Our customers are hobby pilots who build their own small racing quadcopters and fly them through video goggles.
We want to sell them a bare FPV racing drone frame as a kit. They add their own motors, boards, camera and battery.

1. Volume: 2,000 kits a year.
2. Motor positions: 120 mm between the foremost and rearmost motor axes, 84 mm between the leftmost and rightmost.
3. Propellers: 2 inch (50.8 mm). In plan they must clear everything above the motor mounts by at least 1.5 mm.
4. Motors: four of size 1104 or 1106, about 14 mm across, each with four M2 screws on a 9 mm circle. A shaft clip 4 mm across projects below. Each motor pulls up to 1.2 N.
5. Boards: a stack on a 20 x 20 mm M2 pattern, up to 27 x 27 mm and 18 mm high.
6. Camera: 19 x 19 mm, with a 12 mm lens and M2 side screws 4 mm behind its front face. The pilot must be able to set and hold any upward tilt from 30 to 45 degrees.
7. Payload: 90 g in all, with the battery under the body on a 12 mm strap.
8. Crashes: no damage to the frame from 50 N up or down at any motor, or 50 N from the front on the camera's protection.
9. Mass of the bare frame: 20 g at most.
10. Size of the bare frame: within 150 x 110 x 40 mm.
11. A radio receiver is tied on with 2.5 mm cable ties. The video aerial leaves at the tail.
12. Service: the boards must be reachable by removing no more than four screws, with the camera left in its mount. One key fits every frame screw.
13. Use is outdoors, in dust and damp grass. Screws must stay tight under motor vibration.

The designer's answer:

**What the crash asks, and what flight asks**

The frame and payload weigh about 106 g, or 1.04 N. Four motors pull 4.8 N, 4.6 times that. A 50 N knock at one motor is over forty times its thrust, so the crash sizes the frame.

I measure x across and y aft from the midpoint between the end motors. Heights are from the deck, the upper face of the bottom plate.

**Where the arms go**

| Choice | Taken | Alternative | Why it loses |
|---|---|---|---|
| Motor layout | Plus: motors at (0, ±60) and (±42, 2) | X: motors at (±42, ±60) | Arms total 4 x 73 = 293 mm from the centre, against 204 mm; about 2 g more |
| Arms | One plate with the body | Four bolted arms | At least eight more screws, about 1.8 g, plus overlaps at the roots |
| Upper supports | Three posts | Four posts | One more post and two screws, about 0.9 g; the tail narrows to one arm anyway |
| Camera tilt | Sliding crossbar as a stop | Friction of the side screws alone | A knock on the lens can turn the camera |

The plus puts a propeller ahead of the camera. It may show low in the picture. That stays open: I ask the buyer whether pilots can fly with it; if not, the layout must change to the X.

The side arms leave the body beside the front posts and sweep 26.5 degrees rearward. A straight arm at y = 2, with its 4 mm blend, would reach y = 9.5 and cover the front of the battery strap's recess, which starts at 3.7.

**Thickness of the bottom plate**

I use carbon fibre laminate of 600 MPa and allow 0.6 of that, 360 MPa.

- The nose arm is the longest. Its worst section is in the root blend, 28.7 mm from the motor and 7.3 mm wide. At 2.5 mm thick: 50 x 28.7 x 6 / (7.3 x 2.5²) = 190 MPa.
- If the body is held only at its rear, between the board holes and the rear post, the section near the rear board holes works harder. At y = 21.5 the strap slots and holes leave 14.2 mm: 50 x 81.5 x 6 / (14.2 x 2.5²) = 275 MPa. Sheet 0.2 mm thinner sees 325 MPa, and the edges of the holes more, so a bending test there must come before release.
- If the tail arm is pinned instead, its root, 98.8 mm from the nose motor and 6.7 mm wide, would see about 700 MPa and break. Pinned near its motor it fares worse: there, 112 mm from the nose motor and 6.3 mm wide, it needs a plate of at least 4 mm at its thinnest, for 50 x 112 x 6 / (6.3 x 4²) = 333 MPa. Sheet of 4.2 ±0.2 mm gives that; it adds about 5.8 g and makes the frame 21.8 g, over the 20 g allowed. I therefore ask the buyer: must the 50 N also hold with an arm pinned?

A 2 mm plate would see 430 MPa in the second case, over the limit. A 3 mm plate adds about 1.7 g, and is the remedy if the holes fail their test.

**Room between the propellers**

A side propeller reaches in to x = 42 - 25.4 = 16.6. The top plate's edge stands at 14.6, which leaves 2.0 mm. The ears round the front screws go further out, but lie forward of the motor and clear by 2.7 mm.

Posts 20 mm long leave room for the 18 mm board stack. The stack sits at y = 12, between the camera plates and the rear post.

**A camera that must tilt and stay**

Two upright plates stand 19 mm apart, with holes for the camera's side screws 16.2 mm up. A 3.6 mm crossbar ties them 10 mm above that pivot. It lies in the corner between the camera's front face and lens, and so limits rotation both ways. It leaves up to 5 degrees of play, within which the side screws' friction must hold the camera.

Each plate has a slot with 3.3 mm between end centres. With the bar forward, the camera sits at 26 to 30 degrees; with it aft, at 45 to 49. Positions between cover the rest. It cannot sit level, which is the price of placing the bar so close.

The bay equals the camera's width. With the bar's screws eased, the plates part by 0.6 mm, the camera enters, and the screws close them again.

**Holding the camera plates without screws of their own**

Each plate has a tab in the bottom plate and a notch open to the rear. The top plate slides forward into both notches until its steps butt against their ends. It rests on a small pad on each lower lip, 0.15 mm above the posts. The front screws bow it down onto the posts, so it presses the camera plates into place.

With lips at ±0.05 and posts at ±0.03 mm, the bow is 0.07 to 0.23 mm. I estimate 50 to 100 N on each pad, and up to 350 MPa in the top plate at the largest bow. That is close to the limit, and sheet 1.7 mm thick would see 350 x 1.7 / 1.5 = 397 MPa, over it. The lips must be lowered, and the new bow needs a test.

A 50 N frontal knock acts 26.2 mm up, and the steps resist at about 21 mm: 50 x 26.2 / 21 = 62 N, or 21 N per post if they share it evenly. Where a post's waist surrounds its thread, 14.2 mm below the top, the stress is 21 x 14.2 / 3.05 mm³ = 98 MPa. I allow 144 MPa for 6061-T6. At the floor the moment is 21 x 20 = 420 N mm. A post would tip on its rim at 450 N mm, which is the 250 N of screw tension worked out below x 1.8 mm. The bow's upward pull on the front posts can use up that thin margin, so the post ends need a test. Even 50 N of pull leaves only (250 - 50) x 1.8 = 360 N mm, and the post tips. Its lower screw then holds it: with 100 N of pull the tension rises to 420 / 1.8 + 100 = 333 N, and an M2 screw in A2-70 stainless bears 2.07 mm² x 450 MPa = 930 N. The test must show that the post's rim doesn't crush the laminate.

Tightening to 0.1 N m gives about 0.1 / (0.2 x 0.002) = 250 N in each screw. The crossbar has four friction faces: 4 x 250 x 0.15 = 150 N before it slips.

**Pieces and how they are made**

| Piece | Count | Material | Process |
|---|---|---|---|
| Bottom plate | 1 | Carbon fibre epoxy laminate, 2.5 mm | Drilled and routed |
| Top plate | 1 | Same, 1.5 mm | Drilled and routed |
| Camera plate | 2 | Same, 1.5 mm | Drilled and routed |
| Post | 3 | Aluminium 6061-T6 | Turned, tapped, anodised |
| Crossbar | 1 | Aluminium 6061-T6 | Bought, M2 x 19 knurled standoff |
| Button head screws | 5 M2 x 6, 3 M2 x 8 | Stainless steel, A2-70 | Bought, with nylon patch |

The parts list shows phenolic laminate for the plates because the first set is for trial. It proves the cutting and the fits. Its arms reach their limit near 20 N, so it must not fly.

Routing suits 2,000 kits a year and needs no tool for each shape. It asks for round inside corners, so the joints have 0.6 mm reliefs where a square edge must seat. Slots and notches accept sheet of 1.5 ±0.2 mm. The one-piece plus nests badly: it fills less than a fifth of the rectangle round it.

**Wires, ties and aerial**

Motor wires run along the arms, and the camera lead runs aft between its plates. The top plate has slots for the receiver's ties and a keyhole at the tail for the aerial. Carbon conducts, so the builder must keep solder joints off it.

**Assembly and service**

1. Screw the posts to the bottom plate from below.
2. Stand the camera plates in their slots.
3. Slide the top plate forward and fit its rear screw.
4. Fit the crossbar and its two screws.
5. Fit the two front screws, which clamp the cage.

To reach the boards, remove three top screws, turn the propellers aside and draw the top plate rearward. The camera stays in its cage, but the cage is then loose in its slots.

**Check against the brief**

| Need | Verdict |
|---|---|
| 2,000 a year | Met by routing and turning; not costed |
| Motor spans 120 and 84 mm | Met |
| Propeller gap 1.5 mm | Met: 2.0 mm at the least |
| Motor mounts | Met: 9 mm circle, 5 mm centre hole; 5 MPa in an arm at full thrust |
| Board stack | Met: 20 mm under the top plate |
| Tilt 30 to 45 degrees | Range met: 26 to 49 degrees. Hold not shown: a knock may turn the camera within up to 5 degrees of play that the side screws must hold; test their grip, and if it slips, add a pad on the bar to fill the play |
| 90 g payload, 12 mm strap | Met: recess 14 mm long over its corners |
| 50 N at a motor | Not yet shown in carbon with the body held ahead of the rear post: 325 MPa of 360 in the thinnest sheet, without the peak at the holes; missed if the frame is pinned by an arm |
| 50 N on the camera's protection | Not yet shown: the front posts would tip on their ends, where their screws hold them with 333 N of 930, but the laminate under the rims is to be tested. Their waists see 98 MPa of 144, but the preloaded top plate has little or no margin, needs lower lips for the thickest sheet and is still to be tested, and a blow on one camera plate alone loads that side more, by a share still to be worked out |
| 20 g | Met: about 16 g, estimated; missed at 21.8 g if a pinned arm calls for the 4.2 mm bottom plate |
| 150 x 110 x 40 mm | Met: about 133.5 x 97.4 x 33.4 mm |
| Ties and aerial | Met: the tie lies along slots 9 mm long and 2 mm wide; the aerial's keyhole has a 5.5 mm bore |
| Board access | Met: three screws, one 1.3 mm key |
| Vibration and damp | To be tested; the screws are stainless, A2-70, with a nylon patch, because black steel ones may rust |

Three more weak spots are mine. A broken arm costs the whole bottom plate. A motor's bell reaches 7 mm from its axis and the pad's tip only 6.7 mm, so the bell can be hit first; the tip must reach past 7 mm. A lens that reaches more than about 9 mm ahead of its pivot stands outside the guard; I ask the buyer which lenses to cover, and the camera plates must reach further forward for longer ones.

The model that follows doesn't yet have a thicker bottom plate, lower lips, longer pad tips or a longer guard; release waits for these, the tests and the buyer's answers.

design.py (build123d, millimetres) builds the pieces and their assembly, and ends with product, the parts list, where each made piece names the folder of its shop programs. Its other words: bodies: what moves as one, the first standing still; joints: a tree, each at 0 in the pose drawn; holds_by: the pair that keeps a setting, or hand, or load; stops: copies that meet at the end of a range; order: each copy with the way it comes from, and how far; show: about six seconds of the product at work; part_of: the larger machine; carries: the load of its use; yearly: how many are made in a year; spec: the ratings, loads, sizes and flows of such a product; tools: tool points with their payload.

FILE: design.py
"""Micro FPV racing frame, stretched plus, 120 x 84. The nose points to -y."""

import math

from build123d import *


# Sheet. The series is cut from CARBON, and every section is sized for it: 50 GPa, 600 MPa, 1.55 g/cm3.
CARBON = "3K carbon fibre epoxy laminate, matte, plies at 0, 90 and 45 degrees"
LAMINATE = "phenolic laminate"
BOTTOM_T = 2.5
PLATE_T = 1.5  # top plate and camera plates
SHEET_TOL = 0.2  # each way, on the thickness
FIT_TOL = 0.05  # each way, on the faces of the joints, which get a finish pass
JOINT_PLAY = 2 * FIT_TOL
JOINT_W = PLATE_T + SHEET_TOL + JOINT_PLAY  # takes the thickest sheet
RELIEF_R = 0.6  # at the inside corners of the joints
RELIEF_LEAN = 30  # of the reliefs in a slot
LEAD_IN = 0.5  # on tabs, prongs and notch mouths
SLOT_CHAMFER = 0.3  # round the mouth of a tab's slot

# Screws: M2 x 0.4, button head, tightened to 0.1 N m; a nylon patch locks each against vibration
THREAD_D, THREAD_PITCH = 2, 0.4
SCREW_HOLE = 2.2
HEAD_D, HEAD_H, HEAD_RIM, HEAD_CROWN_D = 3.5, 1.3, 0.3, 1.9
SOCKET_AF = 1.3
SHORT_SCREW, LONG_SCREW, TIP_CHAMFER, SOCKET_DEPTH = 6, 8, 0.3, 0.9

# Motor seats, for 1104 and 1106 motors: 4 x M2 on a 9 mm circle. A seat's +y points out along its arm.
LONG_SPAN, CROSS_SPAN = 120, 84
SIDE_MOTOR_Y = 2
SWEEP = 26.5  # of the side arms, rearward
MOTOR_PCD = 9
MOTOR_BORE = 5  # clears the shaft end and its clip
MOTOR_THRUST = 1.2
KNOCK = 50  # newtons, in a crash: an estimate
NOSE_SEAT = Location((0, -LONG_SPAN / 2), 180)
TAIL_SEAT = Location((0, LONG_SPAN / 2), 0)
RIGHT_SEAT = Location((CROSS_SPAN / 2, SIDE_MOTOR_Y), SWEEP - 90)
LEFT_SEAT = Location((-CROSS_SPAN / 2, SIDE_MOTOR_Y), 90 - SWEEP)
SEATS = [NOSE_SEAT, RIGHT_SEAT, TAIL_SEAT, LEFT_SEAT]

# Arms. Each corner of an outline is x, y, radius.
NECK_HALF, NECK_AT = 3.1, 6.1  # half width of an arm, at this distance from its motor
ARM_TAPER = 1  # degrees a side, widening toward the body
PAD_FLANK = [
    (NECK_HALF, -NECK_AT, 5),  # neck
    (6.1, -3.2, 1.3),  # pointed lobe
    (5.3, -1.6, 1.2),
    (5.7, 0, 4),  # rim round the motor
    (5.1, 2, 1.2),
    (5.6, 4.2, 2),  # corner lobe
    (4, 5.7, 1.7),
    (1.9, 5, 1.2),
]
PAD_TIP = (0, 7.9, 1.4)  # bumper
NOSE_ROOT, NOSE_BLEND_R = 34.7, 15  # a root is measured along the arm from its motor
SIDE_ROOT, SIDE_BLEND_R, CROTCH_R = 28.3, 3, 4
TAIL_ROOT, TAIL_BLEND_R = 25.6, 10

# Body of the bottom plate
STACK_PITCH, STACK_Y = 20, 12  # 20 x 20 M2 board stack
BODY_HALF = 13.3
CHEEK = (15.7, -17.5, 10)  # bulge round a front post
SHOULDER_Y, SHOULDER_R = 25.7, 5
RECESS_DEPTH, RECESS_L, RECESS_RAMP, RECESS_R = 1, 14, 1.3, 1.5  # the battery strap lies in it
STRAP_SLOT_X, STRAP_SLOT_L, STRAP_SLOT_W = 4.8, 22, 4.5

# Posts and crossbar
STANDOFF_ALLOY = "aluminium 6061-T6"
POST_X, FRONT_POST_Y, REAR_POST_Y = 14.6, -12.3, 30.1
FRONT_POSTS = [(POST_X, FRONT_POST_Y), (-POST_X, FRONT_POST_Y)]
POSTS = [*FRONT_POSTS, (0, REAR_POST_Y)]
POST_L, POST_D, WAIST_D = 20, 3.8, 3.3
POST_TOL = 0.03  # each way, on its length
COLLAR_L, WAIST_RAMP = 4.8, 1
END_CHAMFER = 0.1
BAY_W, CROSSBAR_D = 19, 3.6  # a stock knurled standoff, M2 x 19, over its knurl
CROSSBAR_CHAMFER = 0.15  # leaves a land on each side of its slot
KNURL_STARTS, KNURL_ROWS = 16, 9  # rolled diamonds, round and along the crossbar
KNURL_DEPTH, KNURL_ROOT, KNURL_ANGLE = 0.1, 0.1, 130  # a groove's section across the bar
KNURL_PITCH = BAY_W / KNURL_ROWS
KNURL_LEAD = KNURL_PITCH * KNURL_STARTS
TAP_DRILL = THREAD_D - THREAD_PITCH
THREAD_L, DRILL_L, DRILL_POINT, MOUTH_D = 6.8, 7.8, 118, 2.3

# Camera plate, in its own plane: x runs aft, y up from the deck
FOOT_FRONT, FOOT_REAR, HEEL_R = -19.7, -8.2, 0.3
TAB_Y, TAB_W, TAB_L = -14.3, 3, 2.3  # ends inside the bottom plate
# The bay takes a 19 x 19 micro camera tilted up for racing, not level. The crossbar lies in the corner between its
# front face (4 ahead of its side screws) and its 12 mm lens: 26 to 30 degrees with the bar forward, 45 to 49 with it aft.
# It goes in with the crossbar's screws eased, when the plates part by 0.6; they then close on its sides.
PIVOT = (-16.7, 16.2)  # for the camera's M2 side screws
BAR_Y, BAR_Z, BAR_TRAVEL = -15, 26.2, 3.3
NOTCH_END = -13.4  # the top plate's step butts against it and takes a knock from the front
# The top plate is the spring that holds the cage: it bears only on a pad at the tip of each lip, and the front screws
# bow it down from there onto the posts. Within the tolerances the bow is 0.07 to 0.23, and presses with 50 to 100 N.
# The pad lies behind the heel, so it also keeps the notch's end against the step.
LIP_NIP, LIP_PAD_L, LIP_RAMP, NOTCH_SINK = 0.15, 1.2, 1, 0.1
LIP_Z, NOTCH_FLOOR = POST_L + LIP_NIP, POST_L - NOTCH_SINK
NOTCH_TOP = LIP_Z + JOINT_W
THROAT = (-10.8, 14.5, 2)
LIP_END, LIP_HEEL_Z, LIP_R = -4.8, 17.6, 1.5
HOOD_END, HOOD_END_Z, HOOD_R = -0.8, 23.3, 0.8
CROWN_REAR, CROWN_FRONT, CROWN_Z, CROWN_R = -15.3, -23.6, 29.6, 2.5
BEAK, BEAK_R = (-26.3, 24.6), 1
FRONT_R = 52  # concave front edge

# Top plate
TOP_HALF = POST_X
TAIL_END, TAIL_CORNER = (0, 32.6, 20), (5.3, 32, 1.5)
WING_ROOT, WING_ANGLE, WING_TIP_R = (6.8, 15.9, 2), 45, 1
TIE_W = 2  # of every slot and slit for a cable tie
SLIT_END, SLIT_TIP_R = (11, 6.1), 0.2
EAR_R, EAR_BLEND_R = 2.8, 2
PRONG_END, PRONG_R = -20, 2
STEP_R = 0.3  # where the plate leaves the notch of a camera plate
WINDOW_HALF = BAY_W / 2 + JOINT_PLAY  # clears the camera
WINDOW_Y, WINDOW_CHAMFER, WINDOW_R = -0.3, 1.6, 1.2
TIE_SLOT_Y, TIE_SLOT_L, TIE_SLOT_PITCH = 7, 9, 5
EYE_Y, EYE_L, EYE_PITCH = 16.3, 3, 6.8
AERIAL_Y, AERIAL_D, AERIAL_NOTCH = 23.3, 5.5, 2.8

# Heights above the floor: the frame stands on its three lower screw heads
DECK = HEAD_H + BOTTOM_T
ROOF = DECK + LIP_Z + PLATE_T  # the top plate is drawn flat, on the lips, without its bow
CAGE_HALF = BAY_W / 2 + PLATE_T

# The crossbar fixes the camera plates' inner faces, so slots and prongs leave the room for a thick sheet outside them
SLOT_INNER, SLOT_OUTER = BAY_W / 2 - JOINT_PLAY, BAY_W / 2 + JOINT_W
SLOT_W, SLOT_L = SLOT_OUTER - SLOT_INNER, TAB_W + JOINT_PLAY

# Patterns
MOTOR_SCREWS = [seat * hole for seat in SEATS for hole in PolarLocations(MOTOR_PCD / 2, 4, start_angle=45)]
STACK_SCREWS = [Pos(0, STACK_Y) * hole for hole in GridLocations(STACK_PITCH, STACK_PITCH, 2, 2)]
STRAP_SLOTS = [(side * STRAP_SLOT_X, STACK_Y) for side in (1, -1)]
TAB_SLOTS = [(side * (SLOT_INNER + SLOT_OUTER) / 2, TAB_Y) for side in (1, -1)]
TIE_SLOTS = [(k * TIE_SLOT_PITCH, TIE_SLOT_Y) for k in (-1, 0, 1)]
EYES = [(side * EYE_PITCH / 2, EYE_Y) for side in (1, -1)]
BAR_SLOT = (BAR_Y - BAR_TRAVEL / 2, BAR_Z)
SCREW_PLAY = (SCREW_HOLE - THREAD_D) / 2
BAR_RANGE = [-SCREW_PLAY, BAR_TRAVEL + SCREW_PLAY]  # until the screws meet the slots' ends


def seated(seat, corners):
    """Corners drawn about a motor seat, in the plate's coordinates."""
    return [(*tuple((seat * Pos(x, y)).position)[:2], r) for x, y, r in corners]


def flipped(corners):
    """The other side of a symmetric outline, running on in the same direction."""
    return [(-x, y, r) for x, y, r in reversed(corners)]


def arm_edge(distance, radius):
    """A corner on an arm's edge, at a distance from its motor."""
    return (NECK_HALF + (distance - NECK_AT) * math.tan(math.radians(ARM_TAPER)), -distance, radius)


def rounded(corners):
    """The face inside a closed list of corners."""
    with BuildSketch() as face:
        with BuildLine():
            FilletPolyline([c[:2] for c in corners], radius=[c[2] for c in corners], close=True)
        make_face()
    return face.sketch


def nearest_vertices(sketch, points):
    return [sketch.vertices().sort_by_distance(p)[0] for p in points]


def bottom_outline():
    (x0, y0, _), (x1, y1, _) = seated(RIGHT_SEAT, flipped([arm_edge(NECK_AT, 0), arm_edge(SIDE_ROOT, 0)]))
    crotch_y = y0 + (BODY_HALF - x0) * (y1 - y0) / (x1 - x0)  # the side arm's rear edge meets the body
    recess_front, recess_rear = STACK_Y - RECESS_L / 2, STACK_Y + RECESS_L / 2
    right = [
        *seated(NOSE_SEAT, flipped([arm_edge(NOSE_ROOT, NOSE_BLEND_R), *PAD_FLANK])),
        CHEEK,
        *seated(RIGHT_SEAT, [arm_edge(SIDE_ROOT, SIDE_BLEND_R), *PAD_FLANK, PAD_TIP, *flipped(PAD_FLANK)]),
        (BODY_HALF, crotch_y, CROTCH_R),
        (BODY_HALF, recess_front - RECESS_RAMP, RECESS_R),
        (BODY_HALF - RECESS_DEPTH, recess_front, RECESS_R),
        (BODY_HALF - RECESS_DEPTH, recess_rear, RECESS_R),
        (BODY_HALF, recess_rear + RECESS_RAMP, RECESS_R),
        (BODY_HALF, SHOULDER_Y, SHOULDER_R),
        *seated(TAIL_SEAT, [arm_edge(TAIL_ROOT, TAIL_BLEND_R), *PAD_FLANK]),
    ]
    return rounded([*seated(NOSE_SEAT, [PAD_TIP]), *right, *seated(TAIL_SEAT, [PAD_TIP]), *flipped(right)])


def tab_slot():
    # Takes the tab of a camera plate; each relief passes through its corner
    lean = math.radians(RELIEF_LEAN)
    with BuildSketch() as slot:
        Rectangle(SLOT_W, SLOT_L)
        with GridLocations(SLOT_W - 2 * RELIEF_R * math.sin(lean), SLOT_L - 2 * RELIEF_R * math.cos(lean), 2, 2):
            Circle(RELIEF_R)
    return slot.sketch


def make_bottom_plate():
    outline, slot = bottom_outline(), tab_slot()
    with BuildPart() as plate:
        extrude(outline, BOTTOM_T, dir=(0, 0, 1))
        with BuildSketch():
            with Locations(*STRAP_SLOTS):
                SlotOverall(STRAP_SLOT_L, STRAP_SLOT_W, rotation=90)
            with Locations(*TAB_SLOTS):
                add(slot)
        extrude(amount=BOTTOM_T, mode=Mode.SUBTRACT)
        for place in TAB_SLOTS:  # lead-in for a tab
            with BuildSketch(Plane.XY.offset(BOTTOM_T)), Locations(place):
                SlotOverall(SLOT_L + 2 * SLOT_CHAMFER, SLOT_W + 2 * SLOT_CHAMFER, rotation=90)
            extrude(amount=-2 * SLOT_CHAMFER, taper=45, mode=Mode.SUBTRACT)
        with Locations(*SEATS):
            Hole(MOTOR_BORE / 2)
        with Locations(*MOTOR_SCREWS, *STACK_SCREWS, *POSTS):
            Hole(SCREW_HOLE / 2)
    return plate.part


def top_outline():
    slope = math.tan(math.radians(WING_ANGLE))
    right = [
        (WINDOW_HALF - WINDOW_CHAMFER, WINDOW_Y, WINDOW_R),
        (WINDOW_HALF, WINDOW_Y - WINDOW_CHAMFER, WINDOW_R),
        (WINDOW_HALF, NOTCH_END, STEP_R),
        (SLOT_OUTER, NOTCH_END, 0),
        (SLOT_OUTER, PRONG_END, LEAD_IN),  # the prongs lie outside the camera plates
        (TOP_HALF, PRONG_END, PRONG_R),
        (TOP_HALF, WING_ROOT[1] - (TOP_HALF - WING_ROOT[0]) * slope, WING_TIP_R),
        WING_ROOT,
        TAIL_CORNER,
    ]
    blank = rounded([*right, TAIL_END, *flipped(right)])
    slit_y = SLIT_END[1] - (TOP_HALF - SLIT_END[0]) * slope  # where a slit opens
    with BuildSketch() as plan:
        add(blank)
        with Locations(*FRONT_POSTS):
            Circle(EAR_R)
        fillet(nearest_vertices(plan, [(x, y + way * EAR_R) for x, y in FRONT_POSTS for way in (1, -1)]), EAR_BLEND_R)
        for side in (1, -1):
            SlotCenterPoint((side * TOP_HALF, slit_y), (side * SLIT_END[0], SLIT_END[1]), TIE_W, mode=Mode.SUBTRACT)
        mouths = [(side * TOP_HALF, slit_y + way * TIE_W / 2) for side in (1, -1) for way in (1, -1)]
        fillet(nearest_vertices(plan, mouths), SLIT_TIP_R)
        with Locations((0, NOTCH_END - RELIEF_R)), GridLocations(2 * SLOT_OUTER, 0, 2, 1):
            Circle(RELIEF_R, mode=Mode.SUBTRACT)  # lets the step seat flat
    return plan.sketch


def aerial_keyhole():
    with BuildSketch() as keyhole:
        Circle(AERIAL_D / 2)
        with Locations((0, AERIAL_NOTCH)):
            Circle(TIE_W / 2)
    return keyhole.sketch


def make_top_plate():
    outline, keyhole = top_outline(), aerial_keyhole()
    with BuildPart() as plate:
        extrude(outline, PLATE_T, dir=(0, 0, 1))
        with BuildSketch():
            with Locations((0, AERIAL_Y)):
                add(keyhole)
            with Locations(*TIE_SLOTS):
                SlotOverall(TIE_SLOT_L, TIE_W, rotation=90)
            with Locations(*EYES):
                SlotOverall(EYE_L, TIE_W, rotation=90)
        extrude(amount=PLATE_T, mode=Mode.SUBTRACT)
        with Locations(*POSTS):
            Hole(SCREW_HOLE / 2)
    return plate.part


def camera_outline():
    corners = [
        (FOOT_REAR, 0, HEEL_R),
        THROAT,
        (LIP_END, LIP_HEEL_Z, LIP_R),
        (LIP_END, LIP_Z, LEAD_IN),
        (LIP_END - LIP_PAD_L, LIP_Z, LIP_R),  # the top plate presses on this pad
        (LIP_END - LIP_PAD_L - LIP_RAMP, NOTCH_FLOOR, LIP_R),
        (NOTCH_END, NOTCH_FLOOR, 0),
        (NOTCH_END, NOTCH_TOP, 0),
        (HOOD_END, NOTCH_TOP, LEAD_IN),
        (HOOD_END, HOOD_END_Z, HOOD_R),
        (CROWN_REAR, CROWN_Z, CROWN_R),
        (CROWN_FRONT, CROWN_Z, CROWN_R),
    ]
    toe = (FOOT_FRONT, 0)
    with BuildSketch() as side:
        with BuildLine():
            FilletPolyline(toe, *[c[:2] for c in corners], BEAK, radius=[c[2] for c in corners])
            RadiusArc(BEAK, toe, FRONT_R)
        make_face()
        fillet(nearest_vertices(side, [BEAK]), BEAK_R)
        with Locations((TAB_Y, -TAB_L / 2)):
            Rectangle(TAB_W, TAB_L)
        chamfer(side.vertices().group_by(Axis.Y)[0], LEAD_IN)
        with Locations((TAB_Y, 0)), GridLocations(TAB_W + 2 * RELIEF_R, 0, 2, 1):
            Circle(RELIEF_R, mode=Mode.SUBTRACT)
        with Locations((NOTCH_END + RELIEF_R, NOTCH_FLOOR), (NOTCH_END + RELIEF_R, NOTCH_TOP)):
            Circle(RELIEF_R, mode=Mode.SUBTRACT)  # the notch's end stays flat from top to bottom
    return side.sketch


def make_camera_plate():
    outline = camera_outline()
    with BuildPart() as plate:
        extrude(outline, PLATE_T, dir=(0, 0, 1))
        with BuildSketch(), Locations(BAR_SLOT):
            SlotCenterToCenter(BAR_TRAVEL, SCREW_HOLE)
        extrude(amount=PLATE_T, mode=Mode.SUBTRACT)
        with Locations(PIVOT):
            Hole(SCREW_HOLE / 2)
    return plate.part


def tapped_holes(length):
    # A countersunk blind M2 hole in each end of a standoff
    major, core, mouth = THREAD_D / 2, TAP_DRILL / 2, MOUTH_D / 2
    point = core / math.tan(math.radians(DRILL_POINT / 2))
    with BuildPart() as holes:
        with BuildSketch(Plane.XZ):
            Polygon((0, 0), (mouth, 0), (major, mouth - major), (major, THREAD_L), (core, THREAD_L),
                    (core, DRILL_L), (0, DRILL_L + point), align=None)
        revolve(axis=Axis.Z)
        mirror(about=Plane.XY.offset(length / 2))
    return holes.part


def make_post():
    collar, waist = POST_D / 2, WAIST_D / 2
    holes = tapped_holes(POST_L)
    with BuildPart() as post:
        with BuildSketch(Plane.XZ):
            Polygon((0, 0), (collar, 0), (collar, COLLAR_L), (waist, COLLAR_L + WAIST_RAMP),
                    (waist, POST_L - COLLAR_L - WAIST_RAMP), (collar, POST_L - COLLAR_L),
                    (collar, POST_L), (0, POST_L), align=None)
        revolve(axis=Axis.Z)
        chamfer(post.faces().filter_by(Plane.XY).edges(), END_CHAMFER)
        add(holes, mode=Mode.SUBTRACT)
    return post.part


def knurl_row():
    """One row of diamonds. Over half a row each groove runs straight; hand is 1 for right and -1 for left."""
    radius, slope = CROSSBAR_D / 2, math.pi * CROSSBAR_D / KNURL_LEAD
    root = KNURL_ROOT / 2
    mouth = root + 2 * KNURL_DEPTH * math.tan(math.radians(KNURL_ANGLE / 2))
    with BuildPart() as row:
        with BuildSketch():
            Circle(radius)
        extrude(amount=KNURL_PITCH / 2)
        for hand in (1, -1):
            with BuildSketch(Plane.XY.offset(KNURL_PITCH / 4)) as section:
                Polygon((radius - KNURL_DEPTH, -root), (radius + KNURL_DEPTH, -mouth),
                        (radius + KNURL_DEPTH, mouth), (radius - KNURL_DEPTH, root), align=None)
            groove = extrude(section.sketch, KNURL_PITCH, dir=(0, hand * slope, 1), both=True, mode=Mode.PRIVATE)
            with PolarLocations(0, KNURL_STARTS, start_angle=hand * 90 / KNURL_STARTS):
                add(groove, mode=Mode.SUBTRACT)
        mirror(about=Plane.XY.offset(KNURL_PITCH / 2))
    return row.part


def make_crossbar():
    radius, row, holes = CROSSBAR_D / 2, knurl_row(), tapped_holes(BAY_W)
    with BuildPart() as bar:
        with Locations(*[(0, 0, k * KNURL_PITCH) for k in range(KNURL_ROWS)]):
            add(row, clean=False)
        with BuildSketch(Plane.XZ):  # end chamfers
            with Locations((radius, 0), (radius, BAY_W)):
                RegularPolygon(CROSSBAR_CHAMFER, 4)
        revolve(axis=Axis.Z, mode=Mode.SUBTRACT, clean=False)
        add(holes, mode=Mode.SUBTRACT, clean=False)
    return bar.part


def make_screw(length):
    shank, rim, crown = THREAD_D / 2, (HEAD_D / 2, HEAD_RIM), (HEAD_CROWN_D / 2, HEAD_H)
    with BuildPart() as screw:
        with BuildSketch(Plane.XZ):
            with BuildLine():
                Polyline(crown, (0, HEAD_H), (0, -length), (shank - TIP_CHAMFER, -length),
                         (shank, TIP_CHAMFER - length), (shank, 0), (HEAD_D / 2, 0), rim)
                RadiusArc(rim, crown, -HEAD_D / 2)
            make_face()
        revolve(axis=Axis.Z)
        with BuildSketch(Plane.XY.offset(HEAD_H)):
            RegularPolygon(SOCKET_AF / 2, 6, major_radius=False)
        extrude(amount=-SOCKET_DEPTH, mode=Mode.SUBTRACT)
    return screw.part


if __name__ == "__main__":
    camera_plate, post = make_camera_plate(), make_post()
    short_screw, long_screw = make_screw(SHORT_SCREW), make_screw(LONG_SCREW)
    assembly = Compound(children=[
        Location((0, 0, HEAD_H)) * make_bottom_plate(),  # Bottom plate-1
        Location((0, 0, ROOF - PLATE_T)) * make_top_plate(),  # Top plate-1
        Location((BAY_W / 2, 0, DECK), (90, 90, 0)) * camera_plate,  # Camera plate-1
        Location((-CAGE_HALF, 0, DECK), (90, 90, 0)) * camera_plate,  # Camera plate-2
        *[Location((x, y, DECK)) * post for x, y in POSTS],  # Post
        Location((-BAY_W / 2, BAR_Y, DECK + BAR_Z), (0, 90, 0)) * make_crossbar(),  # Crossbar-1
        *[Location((x, y, HEAD_H), (180, 0, 0)) * long_screw for x, y in POSTS],  # Long screw
        *[Location((x, y, ROOF)) * short_screw for x, y in POSTS],  # Short screw
        Location((CAGE_HALF, BAR_Y, DECK + BAR_Z), (0, 90, 0)) * short_screw,  # Short screw-4
        Location((-CAGE_HALF, BAR_Y, DECK + BAR_Z), (0, -90, 0)) * short_screw,  # Short screw-5
    ])


def m2_thread(male, start, end):
    return {"male": male, "d": THREAD_D, "pitch": THREAD_PITCH, "from": [0, 0, start], "to": [0, 0, end]}


def bought_screw(length):
    return {"bought": f"button head socket screw M2x{length}, stainless A2-70, with nylon locking patch",
            "material": "stainless steel", "finish": "stainless steel", "threads": [m2_thread(True, 0, -length)]}


def standoff(length):
    return {"material": STANDOFF_ALLOY, "finish": "#d8321c anodised",
            "threads": [m2_thread(False, 0, THREAD_L), m2_thread(False, length, length - THREAD_L)]}


def carbon_plate(folder):
    return {"folder": folder, "material": LAMINATE, "finish": "#46464b plastic"}


# The kit is the bare frame: motors, boards, camera, battery and their leads are the buyer's.
product = {
    "name": "Micro FPV racing drone frame, 120 x 84",
    "yearly": 2000,
    "part_of": "FPV racing quadcopter",
    "pieces": {
        "Bottom plate": carbon_plate("bottom_plate"),
        "Top plate": carbon_plate("top_plate"),
        "Camera plate": carbon_plate("camera_plate"),
        "Post": {"folder": "post", **standoff(POST_L)},
        "Crossbar": {"bought": f"knurled round standoff M2x{BAY_W}, female both ends, red anodised", "grams": 0.4,
                     **standoff(BAY_W)},
        "Short screw": bought_screw(SHORT_SCREW),
        "Long screw": bought_screw(LONG_SCREW),
    },
    "bodies": {"frame": ["Bottom plate-1"], "crossbar": ["Crossbar-1", "Short screw-4", "Short screw-5"]},
    # With both screws eased the crossbar slides in its slots, and so sets the camera's tilt.
    # The two heads clamp the camera plates against its ends; holder and stops name one side for both
    "joints": [{"name": "crossbar setting", "type": "slide", "on": "frame", "moves": "crossbar",
                "at": [0, BAR_Y, DECK + BAR_Z], "axis": [0, -1, 0], "range": BAR_RANGE,
                "holds_by": ["Short screw-4", "Camera plate-1"]}],
    "stops": [{"joint": "crossbar setting", "at": end, "between": ["Short screw-4", "Camera plate-1"]}
              for end in BAR_RANGE],
    "order": [
        {"put": ["Bottom plate-1"]},
        *[step for k in (1, 2, 3) for step in ({"put": [f"Post-{k}"], "from": [0, 0, 1], "travel": 10},
                                               {"put": [f"Long screw-{k}"], "from": [0, 0, -1], "travel": 12})],
        # Slots and notches square the camera plates before the crossbar ties them; the front screws clamp them last
        {"put": ["Camera plate-1", "Camera plate-2"], "from": [0, 0, 1], "travel": 30},
        {"put": ["Top plate-1"], "from": [0, 1, 0], "travel": 55},  # pushed home against the notches' ends
        {"put": ["Short screw-3"], "from": [0, 0, 1], "travel": 15},
        {"put": ["Crossbar-1"], "from": [0, 0, 1], "travel": 10},
        {"put": ["Short screw-4"], "from": [1, 0, 0], "travel": 10},
        {"put": ["Short screw-5"], "from": [-1, 0, 0], "travel": 10},
        {"put": ["Short screw-1", "Short screw-2"], "from": [0, 0, 1], "travel": 15},
    ],
    "show": [{"move": {"crossbar setting": BAR_TRAVEL}, "seconds": 3}, {"move": {"crossbar setting": 0}, "seconds": 3}],
    "tools": [{"on": "Bottom plate-1", "at": [0, STACK_Y, DECK], "payload_kg": 0.09}],
    "carries": [{"on": ["Bottom plate-1"], "newtons": 0.9}],  # motors, boards, camera and battery
    "spec": {
        "size": [133.4, 97.4, 33.4],
        "grams": 16,
        # Full throttle: the four motors pull up, and the equipment's weight and inertia press down on the body.
        "loads": [*[{"on": "Bottom plate-1", "newtons": MOTOR_THRUST, "way": [0, 0, 1], "at": [*tuple(seat.position)[:2], DECK]}
                    for seat in SEATS],
                  {"on": "Bottom plate-1", "newtons": len(SEATS) * MOTOR_THRUST, "way": [0, 0, -1], "at": [0, 0, DECK]},
                  # A crash, on the camera cage and on the longest arm. The arm sees 190 MPa, which only carbon bears.
                  {"on": "Crossbar-1", "newtons": KNOCK, "way": [0, 1, 0], "at": [0, BAR_Y, DECK + BAR_Z]},
                  {"on": "Bottom plate-1", "newtons": KNOCK, "way": [0, 0, 1], "at": [0, -LONG_SPAN / 2, HEAD_H]}],
        "mates": [["Bottom plate-1", f"PCD {MOTOR_PCD}"], ["Bottom plate-1", f"holes {STACK_PITCH}"]],
    },
}
